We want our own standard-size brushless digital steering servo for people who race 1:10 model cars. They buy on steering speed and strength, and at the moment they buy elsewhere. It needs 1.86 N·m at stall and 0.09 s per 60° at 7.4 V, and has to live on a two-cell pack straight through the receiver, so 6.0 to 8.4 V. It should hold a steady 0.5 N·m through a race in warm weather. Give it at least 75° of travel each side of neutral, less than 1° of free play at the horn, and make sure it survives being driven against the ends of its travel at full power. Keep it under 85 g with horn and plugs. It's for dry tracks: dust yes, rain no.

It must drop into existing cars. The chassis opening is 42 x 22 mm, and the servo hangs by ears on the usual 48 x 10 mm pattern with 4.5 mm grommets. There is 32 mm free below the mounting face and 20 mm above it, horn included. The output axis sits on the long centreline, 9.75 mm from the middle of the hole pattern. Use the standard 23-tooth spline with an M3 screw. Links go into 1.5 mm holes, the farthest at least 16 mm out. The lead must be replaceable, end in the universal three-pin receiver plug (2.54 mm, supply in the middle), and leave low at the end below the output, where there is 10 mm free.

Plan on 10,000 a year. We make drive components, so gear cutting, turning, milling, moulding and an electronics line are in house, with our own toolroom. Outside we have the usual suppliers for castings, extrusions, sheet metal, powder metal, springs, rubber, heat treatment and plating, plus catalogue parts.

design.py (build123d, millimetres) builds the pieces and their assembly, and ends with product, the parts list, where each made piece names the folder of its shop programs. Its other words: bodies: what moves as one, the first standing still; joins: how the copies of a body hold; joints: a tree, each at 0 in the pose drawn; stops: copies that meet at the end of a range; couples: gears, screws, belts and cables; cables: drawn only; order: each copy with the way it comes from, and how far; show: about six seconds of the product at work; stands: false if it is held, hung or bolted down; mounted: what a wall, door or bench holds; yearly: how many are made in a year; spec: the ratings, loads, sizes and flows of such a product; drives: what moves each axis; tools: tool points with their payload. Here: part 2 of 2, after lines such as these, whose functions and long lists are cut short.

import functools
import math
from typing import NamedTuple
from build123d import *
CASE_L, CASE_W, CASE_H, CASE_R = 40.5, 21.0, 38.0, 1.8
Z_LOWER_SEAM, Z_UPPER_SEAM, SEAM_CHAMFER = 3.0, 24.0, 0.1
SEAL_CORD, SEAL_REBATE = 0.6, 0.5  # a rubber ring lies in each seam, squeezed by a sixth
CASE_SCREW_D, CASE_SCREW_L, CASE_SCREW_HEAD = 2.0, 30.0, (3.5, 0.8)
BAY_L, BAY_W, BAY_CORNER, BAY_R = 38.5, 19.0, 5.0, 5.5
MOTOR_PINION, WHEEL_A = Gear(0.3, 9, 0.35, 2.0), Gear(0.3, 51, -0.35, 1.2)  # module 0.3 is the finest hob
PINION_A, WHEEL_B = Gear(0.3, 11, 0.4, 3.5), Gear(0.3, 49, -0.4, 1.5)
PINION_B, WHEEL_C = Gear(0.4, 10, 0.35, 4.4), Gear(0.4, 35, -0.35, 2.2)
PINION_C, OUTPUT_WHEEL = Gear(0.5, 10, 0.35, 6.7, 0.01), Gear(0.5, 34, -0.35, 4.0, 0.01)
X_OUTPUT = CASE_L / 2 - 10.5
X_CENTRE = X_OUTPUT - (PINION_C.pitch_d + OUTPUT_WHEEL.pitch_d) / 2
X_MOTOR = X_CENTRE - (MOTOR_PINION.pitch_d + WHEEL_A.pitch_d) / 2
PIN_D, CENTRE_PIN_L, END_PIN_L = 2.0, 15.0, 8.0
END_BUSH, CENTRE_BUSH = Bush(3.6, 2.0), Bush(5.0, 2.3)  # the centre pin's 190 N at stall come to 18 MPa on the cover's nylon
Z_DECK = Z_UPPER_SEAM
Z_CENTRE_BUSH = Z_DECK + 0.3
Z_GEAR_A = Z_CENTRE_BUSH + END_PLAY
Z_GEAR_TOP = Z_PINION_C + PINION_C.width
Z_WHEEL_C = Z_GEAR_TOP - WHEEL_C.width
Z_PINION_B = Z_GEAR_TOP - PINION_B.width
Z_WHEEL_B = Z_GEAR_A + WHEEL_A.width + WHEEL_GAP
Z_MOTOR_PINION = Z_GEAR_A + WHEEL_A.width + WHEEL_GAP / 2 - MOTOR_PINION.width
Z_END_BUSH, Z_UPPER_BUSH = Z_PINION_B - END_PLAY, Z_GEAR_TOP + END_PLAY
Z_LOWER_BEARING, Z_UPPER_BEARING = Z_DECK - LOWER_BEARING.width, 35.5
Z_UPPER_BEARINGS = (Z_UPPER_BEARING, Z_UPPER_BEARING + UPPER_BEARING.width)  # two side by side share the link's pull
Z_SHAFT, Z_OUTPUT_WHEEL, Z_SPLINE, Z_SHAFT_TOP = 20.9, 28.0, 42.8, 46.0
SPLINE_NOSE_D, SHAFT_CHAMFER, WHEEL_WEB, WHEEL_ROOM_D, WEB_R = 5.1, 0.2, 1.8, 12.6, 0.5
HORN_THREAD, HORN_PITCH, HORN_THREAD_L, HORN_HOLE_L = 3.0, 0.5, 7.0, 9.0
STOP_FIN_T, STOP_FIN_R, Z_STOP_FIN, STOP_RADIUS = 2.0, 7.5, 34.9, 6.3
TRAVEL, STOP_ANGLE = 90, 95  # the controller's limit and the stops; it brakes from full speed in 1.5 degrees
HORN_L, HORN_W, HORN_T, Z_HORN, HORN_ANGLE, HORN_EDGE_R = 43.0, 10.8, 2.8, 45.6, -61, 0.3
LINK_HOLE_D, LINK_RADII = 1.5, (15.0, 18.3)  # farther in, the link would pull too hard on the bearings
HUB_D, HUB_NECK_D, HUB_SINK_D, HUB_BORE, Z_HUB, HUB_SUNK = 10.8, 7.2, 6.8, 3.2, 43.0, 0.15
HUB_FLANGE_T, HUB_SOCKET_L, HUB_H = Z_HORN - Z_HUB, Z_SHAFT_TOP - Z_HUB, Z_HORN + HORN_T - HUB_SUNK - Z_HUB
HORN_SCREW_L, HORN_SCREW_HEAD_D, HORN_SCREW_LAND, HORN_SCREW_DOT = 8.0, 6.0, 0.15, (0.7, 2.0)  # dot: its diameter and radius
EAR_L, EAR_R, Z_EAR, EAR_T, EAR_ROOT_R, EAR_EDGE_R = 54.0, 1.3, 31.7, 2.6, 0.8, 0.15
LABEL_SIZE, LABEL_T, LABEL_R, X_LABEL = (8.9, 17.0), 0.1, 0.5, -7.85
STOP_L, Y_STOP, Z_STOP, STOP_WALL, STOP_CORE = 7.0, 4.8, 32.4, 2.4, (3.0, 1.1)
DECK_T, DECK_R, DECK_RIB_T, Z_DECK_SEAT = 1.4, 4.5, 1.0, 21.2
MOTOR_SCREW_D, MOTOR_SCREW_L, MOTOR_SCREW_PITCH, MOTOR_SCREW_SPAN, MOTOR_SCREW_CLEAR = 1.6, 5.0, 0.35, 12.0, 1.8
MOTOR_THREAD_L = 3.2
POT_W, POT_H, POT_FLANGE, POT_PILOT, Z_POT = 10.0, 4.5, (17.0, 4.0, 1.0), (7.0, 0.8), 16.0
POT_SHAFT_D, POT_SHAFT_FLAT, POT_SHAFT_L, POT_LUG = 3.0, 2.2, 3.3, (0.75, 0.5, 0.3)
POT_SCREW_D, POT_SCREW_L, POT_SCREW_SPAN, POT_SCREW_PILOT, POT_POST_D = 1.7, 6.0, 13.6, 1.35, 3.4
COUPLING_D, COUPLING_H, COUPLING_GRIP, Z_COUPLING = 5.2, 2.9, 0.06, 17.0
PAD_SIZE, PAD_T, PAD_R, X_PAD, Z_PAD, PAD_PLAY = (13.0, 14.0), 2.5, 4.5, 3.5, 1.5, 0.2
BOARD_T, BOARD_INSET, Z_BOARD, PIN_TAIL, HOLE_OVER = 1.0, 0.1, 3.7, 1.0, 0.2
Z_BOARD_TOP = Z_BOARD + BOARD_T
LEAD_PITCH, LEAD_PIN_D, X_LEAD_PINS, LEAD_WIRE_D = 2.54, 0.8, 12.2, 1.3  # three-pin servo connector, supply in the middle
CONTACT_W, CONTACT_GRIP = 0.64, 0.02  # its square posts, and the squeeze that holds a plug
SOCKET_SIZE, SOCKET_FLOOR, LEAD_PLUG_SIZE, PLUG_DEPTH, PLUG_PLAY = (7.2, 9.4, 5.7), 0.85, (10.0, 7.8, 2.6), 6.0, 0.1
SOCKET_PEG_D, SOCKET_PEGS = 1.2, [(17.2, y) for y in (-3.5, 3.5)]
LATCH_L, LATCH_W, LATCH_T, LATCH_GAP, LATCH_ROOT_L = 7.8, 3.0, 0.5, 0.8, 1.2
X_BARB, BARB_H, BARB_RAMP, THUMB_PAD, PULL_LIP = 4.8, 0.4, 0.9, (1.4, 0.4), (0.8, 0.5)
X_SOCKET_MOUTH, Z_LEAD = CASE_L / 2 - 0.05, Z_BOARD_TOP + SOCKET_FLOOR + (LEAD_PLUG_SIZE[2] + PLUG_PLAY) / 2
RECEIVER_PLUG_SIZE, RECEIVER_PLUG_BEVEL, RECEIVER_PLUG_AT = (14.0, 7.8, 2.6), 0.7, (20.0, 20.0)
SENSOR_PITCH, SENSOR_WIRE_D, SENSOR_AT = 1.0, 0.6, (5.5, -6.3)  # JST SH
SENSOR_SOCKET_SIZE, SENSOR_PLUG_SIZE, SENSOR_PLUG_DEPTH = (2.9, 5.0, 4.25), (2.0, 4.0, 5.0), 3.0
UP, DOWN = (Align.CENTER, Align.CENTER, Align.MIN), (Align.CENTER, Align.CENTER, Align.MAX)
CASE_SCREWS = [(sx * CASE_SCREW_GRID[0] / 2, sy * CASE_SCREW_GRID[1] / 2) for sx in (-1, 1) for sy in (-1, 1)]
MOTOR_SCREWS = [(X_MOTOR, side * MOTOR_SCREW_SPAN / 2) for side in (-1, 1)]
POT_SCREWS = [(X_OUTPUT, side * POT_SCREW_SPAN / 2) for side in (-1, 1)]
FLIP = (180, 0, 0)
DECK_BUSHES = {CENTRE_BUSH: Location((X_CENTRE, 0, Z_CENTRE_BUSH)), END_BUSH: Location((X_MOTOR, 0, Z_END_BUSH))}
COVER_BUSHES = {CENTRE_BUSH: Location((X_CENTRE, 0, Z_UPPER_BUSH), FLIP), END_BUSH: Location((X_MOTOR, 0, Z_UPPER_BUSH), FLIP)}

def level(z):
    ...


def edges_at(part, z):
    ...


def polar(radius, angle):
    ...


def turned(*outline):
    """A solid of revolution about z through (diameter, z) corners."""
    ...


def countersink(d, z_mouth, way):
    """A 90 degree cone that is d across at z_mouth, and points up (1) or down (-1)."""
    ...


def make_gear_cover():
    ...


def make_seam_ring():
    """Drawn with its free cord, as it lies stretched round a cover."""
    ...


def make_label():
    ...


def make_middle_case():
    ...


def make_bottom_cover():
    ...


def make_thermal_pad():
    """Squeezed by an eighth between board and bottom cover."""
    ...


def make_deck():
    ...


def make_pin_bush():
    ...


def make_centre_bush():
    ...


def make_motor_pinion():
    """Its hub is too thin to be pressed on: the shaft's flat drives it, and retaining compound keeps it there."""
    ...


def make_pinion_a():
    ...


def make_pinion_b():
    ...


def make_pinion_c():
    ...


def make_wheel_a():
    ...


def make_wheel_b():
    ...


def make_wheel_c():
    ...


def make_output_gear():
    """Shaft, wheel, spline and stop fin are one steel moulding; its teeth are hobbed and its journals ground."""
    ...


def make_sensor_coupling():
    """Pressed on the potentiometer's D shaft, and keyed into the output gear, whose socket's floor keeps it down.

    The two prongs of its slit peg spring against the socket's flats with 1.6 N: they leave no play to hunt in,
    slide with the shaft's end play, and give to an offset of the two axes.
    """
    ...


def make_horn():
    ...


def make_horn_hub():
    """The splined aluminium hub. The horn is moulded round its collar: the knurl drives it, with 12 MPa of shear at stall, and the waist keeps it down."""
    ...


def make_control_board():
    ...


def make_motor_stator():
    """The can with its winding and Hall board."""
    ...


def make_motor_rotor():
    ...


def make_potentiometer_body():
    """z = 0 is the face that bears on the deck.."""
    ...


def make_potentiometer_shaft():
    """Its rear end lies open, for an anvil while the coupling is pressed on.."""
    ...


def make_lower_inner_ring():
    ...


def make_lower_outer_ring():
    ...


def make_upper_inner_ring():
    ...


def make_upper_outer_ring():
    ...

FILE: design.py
def dowel(length):
    return turned((0, 0), (PIN_D - 0.2, 0), (PIN_D, 0.3), (PIN_D, length - 0.3), (PIN_D - 0.2, length), (0, length))


def make_centre_pin():
    return dowel(CENTRE_PIN_L)


def make_end_pin():
    return dowel(END_PIN_L)


def cross_recess(size, depth, z_top):
    with BuildPart() as recess:
        with BuildSketch(level(z_top)):
            Rectangle(size, size / 5)
            Rectangle(size / 5, size)
            Rectangle(size / 2.2, size / 2.2, rotation=45)
        extrude(amount=-depth)
        add(turned((0, z_top), (size, z_top), (size / 4, z_top - depth), (0, z_top - depth)), mode=Mode.INTERSECT)
    return recess.part


def pan_screw(d, length, head_d, head_h, tip_d, tip_l):
    """z = 0 is the underside of the head."""
    with BuildPart() as screw:
        add(turned((0, -length), (tip_d, -length), (d, tip_l - length), (d, 0), (head_d, 0), (head_d, head_h), (0, head_h)))
        fillet(edges_at(screw, head_h), head_h / 3)
        add(cross_recess(0.6 * head_d, 0.55 * d, head_h), mode=Mode.SUBTRACT)
    return screw.part


def make_case_screw():
    return pan_screw(CASE_SCREW_D, CASE_SCREW_L, *CASE_SCREW_HEAD, 1.5, 0.4)


def make_motor_screw():
    return pan_screw(MOTOR_SCREW_D, MOTOR_SCREW_L, 3.2, 1.3, 1.2, 0.2)


def make_sensor_screw():
    return pan_screw(POT_SCREW_D, POT_SCREW_L, 3.2, 1.4, 0.3, 1.36)


def make_horn_screw():
    """z = 0 is the top of the countersunk head."""
    d, head = HORN_THREAD, HORN_SCREW_HEAD_D
    with BuildPart() as screw:
        add(turned((0, -HORN_SCREW_L), (d - 0.6, -HORN_SCREW_L), (d, 0.3 - HORN_SCREW_L), (d, -HORN_SCREW_LAND - (head - d) / 2), (head, -HORN_SCREW_LAND), (head, 0), (0, 0)))
        add(cross_recess(3.6, 1.8, 0), mode=Mode.SUBTRACT)
        dot_d, dot_radius = HORN_SCREW_DOT
        with Locations(polar(dot_radius, math.radians(-135))):
            add(countersink(dot_d, 0, -1), mode=Mode.SUBTRACT)
    return screw.part


def make_lead_socket():
    """The origin is the middle of the plug's way in, at the mouth. Two pegs lead the plug's push and pull into the board.."""
    length, width, height = SOCKET_SIZE
    _, plug_w, plug_h = LEAD_PLUG_SIZE
    x_pins, z_board = X_LEAD_PINS - X_SOCKET_MOUTH, Z_BOARD_TOP - Z_LEAD
    with BuildPart() as socket:
        with Locations((0, 0, z_board)):
            Box(length, width, height, align=(Align.MAX, Align.CENTER, Align.MIN))
        with Locations((0, 0, Z_LOWER_SEAM - Z_LEAD)):
            Box(X_SOCKET_MOUTH - BAY_L / 2, width, height, align=(Align.MAX, Align.CENTER, Align.MIN))  # the apron that closes the notch
        with Locations(*[(x - X_SOCKET_MOUTH, y, z_board) for x, y in SOCKET_PEGS]):
            Cylinder(SOCKET_PEG_D / 2, BOARD_T, align=DOWN)
        chamfer(edges_at(socket, z_board - BOARD_T), SHAFT_CHAMFER)

        # The plug's room, the latch's channel, which is also the key, and the window for its barb
        with BuildSketch(Plane.YZ):
            Rectangle(plug_w + PLUG_PLAY, plug_h + PLUG_PLAY)
            Rectangle(LATCH_W + PLUG_PLAY, (plug_h + PLUG_PLAY) / 2 + LATCH_GAP + LATCH_T, align=(Align.CENTER, Align.MIN))
        extrude(amount=-PLUG_DEPTH, mode=Mode.SUBTRACT)
        with Locations((X_BARB + PLUG_PLAY - PLUG_DEPTH, 0, 0)):
            Box(BARB_RAMP + 2 * PLUG_PLAY, LATCH_W + PLUG_PLAY, height, align=(Align.MAX, Align.CENTER, Align.MIN), mode=Mode.SUBTRACT)

        with BuildSketch(Plane.YZ.offset(x_pins)):
            with GridLocations(LEAD_PITCH, 0, 3, 1):
                Rectangle(CONTACT_W, CONTACT_W)
        extrude(amount=-x_pins - 1)
        with Locations((x_pins, 0, LEAD_PIN_D / 2)):
            with GridLocations(0, LEAD_PITCH, 1, 3):
                Cylinder(LEAD_PIN_D / 2, Z_LEAD - Z_BOARD + PIN_TAIL + LEAD_PIN_D / 2, align=DOWN)
    return socket.part


def servo_plug(size, bevel=0.0):
    """A three-way housing. The origin is the middle of its nose; the wires leave toward +x, crimped round their insulation."""
    length, width, height = size
    with BuildPart() as plug:
        with BuildSketch(Plane.YZ) as section:
            Rectangle(width, height)
            if bevel:
                chamfer(section.vertices().group_by(Axis.Y)[-1], bevel)
        extrude(amount=length)
        chamfer(plug.faces().sort_by(Axis.X)[0].edges(), 0.15)
        with BuildSketch(Plane.YZ):
            with GridLocations(LEAD_PITCH, 0, 3, 1):
                Rectangle(CONTACT_W - CONTACT_GRIP, CONTACT_W - CONTACT_GRIP)
        extrude(amount=PLUG_DEPTH - 0.5, mode=Mode.SUBTRACT)
    return plug.part


def make_lead_plug():
    """It stands 4 out of the case, with a lip to pull on."""
    length, width, height = LEAD_PLUG_SIZE
    (pad_l, pad_h), (lip_l, lip_h) = THUMB_PAD, PULL_LIP
    z_arm = height / 2 + LATCH_GAP
    z_top = z_arm + LATCH_T
    with BuildPart() as plug:
        add(servo_plug(LEAD_PLUG_SIZE))
        with BuildSketch(Plane.XZ):
            Polygon(
                (SHAFT_CHAMFER, height / 2), (LATCH_ROOT_L, height / 2), (LATCH_ROOT_L, z_arm), (LATCH_L, z_arm), (LATCH_L, z_top + pad_h), (LATCH_L - pad_l, z_top + pad_h),
                (LATCH_L - pad_l, z_top), (X_BARB, z_top), (X_BARB, z_top + BARB_H), (X_BARB - BARB_RAMP, z_top), (SHAFT_CHAMFER + LATCH_T, z_top), (SHAFT_CHAMFER, z_arm), align=None)
        extrude(amount=LATCH_W / 2, both=True)
        with Locations((length, 0, 0)):
            Box(lip_l, width, height + 2 * lip_h, align=(Align.MAX, Align.CENTER, Align.CENTER))
    return plug.part


def make_receiver_plug():
    return servo_plug(RECEIVER_PLUG_SIZE, RECEIVER_PLUG_BEVEL)


def sensor_plug_section(play=0.0):
    with BuildSketch() as section:
        Rectangle(SENSOR_PLUG_SIZE[0] + play, SENSOR_PLUG_SIZE[1] + play)
        with Locations((SENSOR_PLUG_SIZE[0] / 2, 0)):
            Rectangle(1 - play, 2 - play, mode=Mode.SUBTRACT)  # keyway
    return section.sketch


def make_sensor_socket():
    with BuildPart() as socket:
        Box(*SENSOR_SOCKET_SIZE, align=UP)
        with BuildSketch(level(SENSOR_SOCKET_SIZE[2])):
            add(sensor_plug_section(-CONTACT_GRIP))
        extrude(amount=-SENSOR_PLUG_DEPTH, mode=Mode.SUBTRACT)
    return socket.part


def make_sensor_plug():
    with BuildPart() as plug:
        with BuildSketch():
            add(sensor_plug_section())
        extrude(amount=SENSOR_PLUG_SIZE[2])
        chamfer(edges_at(plug, 0), 0.15)
    return plug.part


# ================================================================ assembly
def meshed(gear, mate, mate_turn, toward):
    """The turn at which gear's teeth fall into those of mate; toward is the way from mate to gear, in degrees."""
    return (toward + 180 + 180 / gear.teeth - (mate_turn - toward) * mate.teeth / gear.teeth) % (360 / gear.teeth)


TURN_C = meshed(PINION_C, OUTPUT_WHEEL, 0, 180)
TURN_B = meshed(PINION_B, WHEEL_C, TURN_C, 180)
TURN_A = meshed(PINION_A, WHEEL_B, TURN_B, 0)
TURN_MOTOR = meshed(MOTOR_PINION, WHEEL_A, TURN_A, 180)
Z_HORN_SCREW = Z_HUB + HUB_H - (HUB_SINK_D - HORN_SCREW_HEAD_D) / 2 + HORN_SCREW_LAND
Z_SENSOR_PLUG = Z_BOARD_TOP + SENSOR_SOCKET_SIZE[2] - SENSOR_PLUG_DEPTH
X_LEAD_PLUG = X_SOCKET_MOUTH - PLUG_DEPTH

if __name__ == "__main__":
    end_bush, centre_bush, seam_ring = make_pin_bush(), make_centre_bush(), make_seam_ring()
    case_screw, motor_screw, sensor_screw = make_case_screw(), make_motor_screw(), make_sensor_screw()
    upper_outer_ring, upper_inner_ring = make_upper_outer_ring(), make_upper_inner_ring()
    assembly = Compound(children=[
        Location() * make_middle_case(),  # Middle case-1
        Location() * make_gear_cover(),  # Gear cover-1
        Location() * make_bottom_cover(),  # Bottom cover-1
        Location() * make_deck(),  # Deck-1
        Location((X_LABEL, 0, CASE_H)) * make_label(),  # Label-1
        *[Location((x, y, CASE_SCREW_HEAD[1]), FLIP) * case_screw for x, y in CASE_SCREWS],  # Case screw
        *[Location((0, 0, z)) * seam_ring for z in (Z_LOWER_SEAM - SEAL_REBATE / 2, Z_UPPER_SEAM + SEAL_REBATE / 2)],  # Seam ring
        *[places[END_BUSH] * end_bush for places in (DECK_BUSHES, COVER_BUSHES)],  # Pin bush
        *[places[CENTRE_BUSH] * centre_bush for places in (DECK_BUSHES, COVER_BUSHES)],  # Centre bush
        Location((X_CENTRE, 0, Z_CENTRE_BUSH - CENTRE_BUSH.length)) * make_centre_pin(),  # Centre pin-1
        Location((X_MOTOR, 0, Z_END_BUSH - END_BUSH.length)) * make_end_pin(),  # End pin-1
        Location((X_MOTOR, 0, Z_DECK_SEAT)) * make_motor_stator(),  # Motor stator-1
        Location((X_MOTOR, 0, Z_DECK_SEAT), (0, 0, TURN_MOTOR)) * make_motor_rotor(),  # Motor rotor-1
        *[Location((x, y, Z_DECK)) * motor_screw for x, y in MOTOR_SCREWS],  # Motor screw
        Location((X_MOTOR, 0, Z_MOTOR_PINION), (0, 0, TURN_MOTOR)) * make_motor_pinion(),  # Motor pinion-1
        Location((X_CENTRE, 0, Z_GEAR_A + WHEEL_A.width), (180, 0, -TURN_A)) * make_wheel_a(),  # Wheel A-1
        Location((X_CENTRE, 0, Z_GEAR_A), (0, 0, TURN_A)) * make_pinion_a(),  # Pinion A-1
        Location((X_MOTOR, 0, Z_WHEEL_B), (0, 0, TURN_B)) * make_wheel_b(),  # Wheel B-1
        Location((X_MOTOR, 0, Z_PINION_B), (0, 0, TURN_B)) * make_pinion_b(),  # Pinion B-1
        Location((X_CENTRE, 0, Z_WHEEL_C), (0, 0, TURN_C)) * make_wheel_c(),  # Wheel C-1
        Location((X_CENTRE, 0, Z_GEAR_TOP), (180, 0, -TURN_C)) * make_pinion_c(),  # Pinion C-1
        Location((X_OUTPUT, 0, 0)) * make_output_gear(),  # Output gear-1
        Location((X_OUTPUT, 0, Z_LOWER_BEARING)) * make_lower_outer_ring(),  # Lower outer ring-1
        Location((X_OUTPUT, 0, Z_LOWER_BEARING)) * make_lower_inner_ring(),  # Lower inner ring-1
        *[Location((X_OUTPUT, 0, z)) * upper_outer_ring for z in Z_UPPER_BEARINGS],  # Upper outer ring
        *[Location((X_OUTPUT, 0, z)) * upper_inner_ring for z in Z_UPPER_BEARINGS],  # Upper inner ring
        Location((X_OUTPUT, 0, Z_HUB)) * make_horn_hub(),  # Horn hub-1
        Location((X_OUTPUT, 0, Z_HORN), (0, 0, HORN_ANGLE)) * make_horn(),  # Horn-1
        Location((X_OUTPUT, 0, Z_HORN_SCREW), (0, 0, 14)) * make_horn_screw(),  # Horn screw-1
        Location((X_OUTPUT, 0, Z_COUPLING)) * make_sensor_coupling(),  # Sensor coupling-1
        Location((X_OUTPUT, 0, Z_POT)) * make_potentiometer_body(),  # Potentiometer body-1
        Location((X_OUTPUT, 0, Z_POT)) * make_potentiometer_shaft(),  # Potentiometer shaft-1
        *[Location((x, y, Z_POT - POT_FLANGE[2]), FLIP) * sensor_screw for x, y in POT_SCREWS],  # Sensor screw
        Location((0, 0, Z_BOARD)) * make_control_board(),  # Control board-1
        Location((X_PAD, 0, Z_PAD)) * make_thermal_pad(),  # Thermal pad-1
        Location((*SENSOR_AT, Z_BOARD_TOP), (0, 0, 90)) * make_sensor_socket(),  # Sensor socket-1
        Location((*SENSOR_AT, Z_SENSOR_PLUG), (0, 0, 90)) * make_sensor_plug(),  # Sensor plug-1
        Location((X_SOCKET_MOUTH, 0, Z_LEAD)) * make_lead_socket(),  # Lead socket-1
        Location((X_LEAD_PLUG, 0, Z_LEAD)) * make_lead_plug(),  # Lead plug-1
        Location((RECEIVER_PLUG_AT[0] - RECEIVER_PLUG_SIZE[0], RECEIVER_PLUG_AT[1], RECEIVER_PLUG_SIZE[2] / 2)) * make_receiver_plug(),  # Receiver plug-1
    ])


# ================================================================ product
def lead_wire(k, colour):
    """One of the lead's three wires, k = -1 to 1, from the servo's socket round the case to the receiver plug."""
    x, bend = X_LEAD_PLUG + LEAD_PLUG_SIZE[0], 4.0
    y, z = k * LEAD_PITCH, Z_LEAD + k * LEAD_WIRE_D
    x_plug, y_plug = RECEIVER_PLUG_AT
    return {"d": LEAD_WIRE_D, "finish": f"{colour} plastic", "through": [
        ["case", [x, y, Z_LEAD], [1, 0, 0]],
        ["case", [x + bend, y + bend, z], [0, 1, 0]],
        ["case", [x + bend, CASE_W / 2, z], [0, 1, 0]],
        ["case", [x_plug, y_plug - y, RECEIVER_PLUG_SIZE[2] / 2], [-1, 0, 0]]]}


def sensor_wire(k, colour):
    """One of the potentiometer's three wires. Its loop, some 33 long, lets the plug be mated from above while the deck is held clear of the case."""
    x_plug, y_plug = SENSOR_AT
    x_lug, y, z_lug = X_OUTPUT - POT_W / 2 - POT_LUG[0], k * SENSOR_PITCH, Z_POT - POT_H + 1
    bend, loop = 2.8 - 0.7 * k, 3.0
    x, y_turn = x_lug - bend, 3.5
    return {"d": SENSOR_WIRE_D, "finish": f"{colour} plastic", "through": [
        ["case", [x_lug, y, z_lug], [-1, 0, 0]],
        ["case", [x, y_turn, z_lug], [0, 1, 0]],
        ["case", [x, y_turn + loop, z_lug + loop], [0, 0, 1]],
        ["case", [x, y_turn, z_lug + 2 * loop], [0, -1, 0]],
        ["case", [x, y_plug + loop, z_lug + 2 * loop], [0, -1, 0]],
        ["case", [x, y_plug, z_lug + loop], [0, 0, -1]],
        ["case", [x_plug + y, y_plug, Z_SENSOR_PLUG + SENSOR_PLUG_SIZE[2]], [0, 0, -1]]]}


def made(folder, material, finish):
    return {"folder": folder, "material": material, "finish": finish}


def bought(name, material, finish, grams, *threads):
    return {"bought": name, "material": material, "finish": finish, "grams": grams, **({"threads": list(threads)} if threads else {})}


def thread(male, d, pitch, z_from, z_to, y=0):
    return {"male": male, "d": d, "pitch": pitch, "from": [0, y, z_from], "to": [0, y, z_to]}


def hinge(name, x, z):
    return {"name": name, "type": "hinge", "on": "case", "moves": name, "at": [x, 0, z], "axis": [0, 0, 1]}


def above(*copies, travel=10):
    return {"put": list(copies), "from": [0, 0, 1], "travel": travel}


def below(*copies, travel=10):
    return {"put": list(copies), "from": [0, 0, -1], "travel": travel}


def group(name, first, *steps):
    return {"group": name, "steps": [{"put": first}, *steps]}


MOTOR = "brushless inner-rotor motor 17 x 15 with Hall sensors, 7.4 V, 1.6 ohm, 34500 rpm, 9 mN m at 4.4 A"
POTENTIOMETER = "servo potentiometer 5k linear, 220 deg, conductive plastic, D shaft 3"
LOWER_BALL_BEARING, UPPER_BALL_BEARING = "ball bearing MR115ZZ 5 x 11 x 4", "ball bearing MR106ZZ 6 x 10 x 3, in matched pairs"
LINK_X, LINK_Y = polar(LINK_RADII[-1], math.radians(HORN_ANGLE))
LINK_AT = [X_OUTPUT + LINK_X, LINK_Y, Z_HORN + HORN_T]
STOP_X, STOP_Y = polar(STOP_RADIUS, math.radians(STOP_ANGLE) + math.asin(STOP_FIN_T / 2 / STOP_RADIUS))
STOP_AT = [X_OUTPUT + STOP_X, STOP_Y, (Z_STOP + Z_STOP_FIN) / 2]
STALL_TORQUE, LASTING_TORQUE = 1.86, 0.6  # N m at 7.4 V

product = {
    "name": "Brushless digital RC servo",
    "yearly": 10000,
    "pieces": {
        "Middle case": made("middle_case", "aluminium 6063-T6", "#1b1b1d anodised aluminium"),
        "Gear cover": made("gear_cover", "PA6-GF30", "#2b2c2f plastic"),
        "Bottom cover": made("bottom_cover", "aluminium 6061-T6", "#454c4e anodised aluminium"),
        "Deck": made("deck", "PBT-GF30", "black plastic"),
        "Label": made("label", "PET", "#b08d48 plastic"),
        "Pin bush": made("pin_bush", "brass C360", "brass"),
        "Centre bush": made("centre_bush", "brass C360", "brass"),
        "Motor pinion": made("motor_pinion", "brass C360", "brass"),
        "Wheel A": made("wheel_a", "aluminium 7075-T6", "aluminium"),
        "Pinion A": made("pinion_a", "stainless steel 420", "stainless steel"),
        "Wheel B": made("wheel_b", "stainless steel 420", "stainless steel"),
        "Pinion B": made("pinion_b", "stainless steel 420", "stainless steel"),
        "Wheel C": made("wheel_c", "stainless steel 420", "stainless steel"),
        "Pinion C": made("pinion_c", "stainless steel 420", "stainless steel"),
        "Output gear": {**made("output_gear", "stainless steel 420", "stainless steel"), "threads": [thread(False, HORN_THREAD, HORN_PITCH, Z_SHAFT_TOP, Z_SHAFT_TOP - HORN_THREAD_L)]},
        "Horn hub": made("horn_hub", "aluminium 6061-T6", "gold"),
        "Horn": made("horn", "PA6-GF30", "#262628 plastic"),
        "Sensor coupling": made("sensor_coupling", "acetal (POM)", "white plastic"),
        "Control board": made("control_board", "FR4", "green plastic"),
        "Thermal pad": made("thermal_pad", "silicone", "light blue rubber"),
        "Motor stator": bought(MOTOR, "steel", "nickel", 17.5, *[thread(False, MOTOR_SCREW_D, MOTOR_SCREW_PITCH, 0, -MOTOR_THREAD_L, y) for _, y in MOTOR_SCREWS]),
        "Motor rotor": bought(MOTOR, "steel", "ground steel", 3.2),
        "Potentiometer body": bought(POTENTIOMETER, "PBT-GF30", "black plastic", 1.2),
        "Potentiometer shaft": bought(POTENTIOMETER, "brass", "brass", 0.4),
        "Lower outer ring": bought(LOWER_BALL_BEARING, "bearing steel", "ground steel", 1.15),
        "Lower inner ring": bought(LOWER_BALL_BEARING, "bearing steel", "ground steel", 0.25),
        "Upper outer ring": bought(UPPER_BALL_BEARING, "bearing steel", "ground steel", 0.5),
        "Upper inner ring": bought(UPPER_BALL_BEARING, "bearing steel", "ground steel", 0.2),
        "Centre pin": bought("hardened dowel pin 2 m6 x 15, steel", "hardened steel, 60 HRC", "ground steel", 0.37),
        "End pin": bought("hardened dowel pin 2 m6 x 8, steel, ISO 8734", "hardened steel, 60 HRC", "ground steel", 0.2),
        "Seam ring": bought("round sealing ring, cord 0.6, 36 inside before it is stretched on, NBR 70", "rubber NBR", "black rubber", 0.04),
        "Case screw": bought("thread-forming screw for plastics 2 x 30, low pan head, cross recess", "steel", "blackened steel", 0.75, thread(True, CASE_SCREW_D, -0.6, 10 - CASE_SCREW_L, -CASE_SCREW_L)),
        "Motor screw": {"bought": "ISO7045 M1.6x5"},  # set with thread locker
        "Sensor screw": {"bought": "TAPPING 1.7x6"},
        "Horn screw": bought("countersunk screw M3 x 8, cross recess, JIS B 1111, with locking patch", "steel", "blackened steel", 0.5, thread(True, HORN_THREAD, HORN_PITCH, -1.7, -HORN_SCREW_L)),
        "Lead socket": bought("latching 3-pin socket, 2.54 mm, right angle, with board pegs, gold contacts, 5 A", "PA6", "black plastic", 0.5),
        "Lead plug": bought("latching 3-pin plug, 2.54 mm, gold contacts, 5 A", "PA6", "black plastic", 0.45),
        "Receiver plug": bought("universal 3-pin receiver plug, 2.54 mm, gold contacts, 5 A", "PA6", "dark blue plastic", 0.6),
        "Sensor socket": bought("JST SH socket BM03B-SRSS-TB, 3 pins", "PA6", "white plastic", 0.08),
        "Sensor plug": bought("JST SH plug SHR-03V-S, 3 pins", "PBT", "white plastic", 0.05),
    },
    "bodies": {
        "case": ["Middle case-1"],
        "output": ["Output gear-1", "Lower inner ring-1", "Upper inner ring-1", "Upper inner ring-2", "Horn hub-1", "Horn-1", "Horn screw-1", "Sensor coupling-1", "Potentiometer shaft-1"],
        "gear C": ["Wheel C-1", "Pinion C-1"],
        "gear B": ["Wheel B-1", "Pinion B-1"],
        "gear A": ["Wheel A-1", "Pinion A-1"],
        "rotor": ["Motor rotor-1", "Motor pinion-1"],
    },
    "joins": [
        ["Motor pinion-1", "Motor rotor-1", "glue"],
        *[[f"Pinion {gear}-1", f"Wheel {gear}-1", "press"] for gear in "ABC"],
        ["Horn-1", "Horn hub-1", "overmould"],
        *[[host, f"{bush}-{k}", "overmould"] for k, host in ((1, "Deck-1"), (2, "Gear cover-1")) for bush in ("Pin bush", "Centre bush")],
        ["Lower outer ring-1", "Deck-1", "press"],
        *[[f"Upper outer ring-{k}", "Gear cover-1", "press"] for k in (1, 2)],
        ["Sensor coupling-1", "Potentiometer shaft-1", "press"],
        *[[copy, "Control board-1", "solder"] for copy in ("Motor stator-1", "Lead socket-1", "Sensor socket-1")],
        ["Lead plug-1", "Lead socket-1", "snap"],
        ["Sensor plug-1", "Sensor socket-1", "press"],  # held by its spring contacts
        ["Label-1", "Gear cover-1", "glue"],
    ],
    "joints": [
        {**hinge("output", X_OUTPUT, Z_UPPER_BEARING), "range": [-TRAVEL, TRAVEL]},
        hinge("gear C", X_CENTRE, Z_WHEEL_C),
        hinge("gear B", X_MOTOR, Z_PINION_B),
        hinge("gear A", X_CENTRE, Z_GEAR_A),
        hinge("rotor", X_MOTOR, Z_DECK_SEAT),
    ],
    "stops": [{"joint": "output", "at": end, "between": ["Output gear-1", "Gear cover-1"]} for end in (-STOP_ANGLE, STOP_ANGLE)],
    # Tooth and pin play add up to about 0.5 degrees at the horn; the potentiometer reads the output itself, against the clamped deck.
    "couples": [
        {"follows": "gear C", "drive": "output", "ratio": -OUTPUT_WHEEL.teeth / PINION_C.teeth, "between": ["Pinion C-1", "Output gear-1"]},
        {"follows": "gear B", "drive": "gear C", "ratio": -WHEEL_C.teeth / PINION_B.teeth, "between": ["Pinion B-1", "Wheel C-1"]},
        {"follows": "gear A", "drive": "gear B", "ratio": -WHEEL_B.teeth / PINION_A.teeth, "between": ["Pinion A-1", "Wheel B-1"]},
        {"follows": "rotor", "drive": "gear A", "ratio": -WHEEL_A.teeth / MOTOR_PINION.teeth, "between": ["Motor pinion-1", "Wheel A-1"]},
    ],
    # Lasting, it gives 0.6 N m: 1.4 A and 3.2 W, which warm the case by 40 K. The gears' drag leaves 33400 rpm, or 0.09 s per 60 degrees.
    "drives": [{"joint": "output", "by": ["Motor stator-1", "Motor rotor-1"], "rated": LASTING_TORQUE, "peak": 2.1, "speed": 665, "brake": False}],
    "tools": [{"on": "Horn-1", "at": LINK_AT, "payload_kg": 10}],
    # Rails: VBAT, 6.0 to 8.4 V from the receiver over the lead (3 x 0.33 mm2, plugs of 5 A), 4.4 A at stall, feeds the bridge;
    # +5V, 80 mA at most from the board's regulator, feeds controller, Hall sensors, thermistor and potentiometer (25 mA in all).
    # The motor's three phases hang on a bridge of six 12 A MOSFETs and its Hall sensors on three inputs of the controller, all by pins
    # soldered into the board. The bridge returns through a 10 milliohm shunt, and a comparator ends each pulse at 5 A, also in a reversal.
    # From that current and a thermistor at a phase pin the controller follows the winding's heat, and falls back to 1.4 A at 120 C.
    # The potentiometer reaches the controller's ADC by three wires and a keyed plug; the pulse reaches a second comparator by the lead's
    # third wire. There is no brake, fuse or stop button: without pulses, or if the watchdog resets the controller, the bridge switches off.
    "cables": [
        *[lead_wire(k, colour) for k, colour in ((-1, "black"), (0, "red"), (1, "blue"))],
        *[sensor_wire(k, colour) for k, colour in ((-1, "red"), (0, "white"), (1, "black"))],
    ],
    # Bushes and hub go into the moulds, not into the finished mouldings
    "order": [
        group("motor", ["Motor stator-1", "Motor rotor-1"], above("Motor pinion-1", travel=4)),
        group("board", ["Control board-1"], above("Lead socket-1", "Sensor socket-1"), above("@motor")),  # soldered on the bench
        group("sensor", ["Potentiometer body-1", "Potentiometer shaft-1"], above("Sensor coupling-1", travel=4)),
        group("deck", ["Deck-1"],
              above("Pin bush-1", "Centre bush-1"), above("Lower outer ring-1", "Lower inner ring-1"),
              below("@sensor", travel=12), below("Sensor screw-1", "Sensor screw-2")),
        group("first gear", ["Wheel A-1"], above("Pinion A-1", travel=4)),
        group("second gear", ["Wheel B-1"], above("Pinion B-1", travel=4)),
        group("third gear", ["Wheel C-1"], below("Pinion C-1", travel=4)),
        group("cover", ["Gear cover-1"],
              below("Pin bush-2", "Centre bush-2", travel=15), below("Upper outer ring-2", "Upper inner ring-2", travel=19),
              below("Upper outer ring-1", "Upper inner ring-1", travel=16),
              below("Seam ring-2"), above("Label-1")),
        group("bottom", ["Bottom cover-1"], above("Thermal pad-1", "Seam ring-1")),
        group("horn", ["Horn hub-1"], above("Horn-1")),
        {"put": ["Middle case-1"]},
        below("@board", travel=25),
        below("@bottom"),
        above("Sensor plug-1", travel=20),
        above("@deck", travel=15),
        above("Motor screw-1", "Motor screw-2"),
        {"put": ["@first gear"], "path": [[3.5, 0, 0], [0, 0, 10]]},  # slides in under the tower, and is held by its pinion until the pin is in
        above("Centre pin-1", "End pin-1", travel=12),
        above("@second gear", travel=14),
        above("Output gear-1", travel=18),
        above("@third gear", travel=18),
        above("@cover", travel=25),
        below(*[f"Case screw-{k}" for k in range(1, 5)], travel=32),
        above("@horn"),
        above("Horn screw-1"),
        {"put": ["Lead plug-1"], "from": [1, 0, 0], "travel": 10},
        above("Receiver plug-1"),
    ],
    "show": [
        {"move": {"output": 55}, "seconds": 1.0},
        {"move": {"output": -55}, "seconds": 1.2},
        {"move": {"output": 25}, "seconds": 0.6},
        {"move": {"output": -88}, "seconds": 1.0},
        {"move": {"output": 88}, "seconds": 1.4},
        {"move": {"output": 0}, "seconds": 0.8},
    ],
    "stands": False,
    "mounted": ["Gear cover-1"],
    "spec": {
        "size": [EAR_L, None, Z_HORN + HORN_T],
        "grams": 78,
        "volts": 7.4,
        "loads": [
            {"joint": "output", "newton_metres": STALL_TORQUE},
            {"on": "Horn-1", "newtons": round(1000 * STALL_TORQUE / LINK_RADII[-1]), "way": [*polar(1, math.radians(HORN_ANGLE + 90)), 0], "at": LINK_AT},
            {"on": "Gear cover-1", "newtons": round(1000 * STALL_TORQUE / STOP_RADIUS), "way": [*polar(1, math.radians(STOP_ANGLE + 90)), 0], "at": STOP_AT},  # against a stop
        ],
    },
}
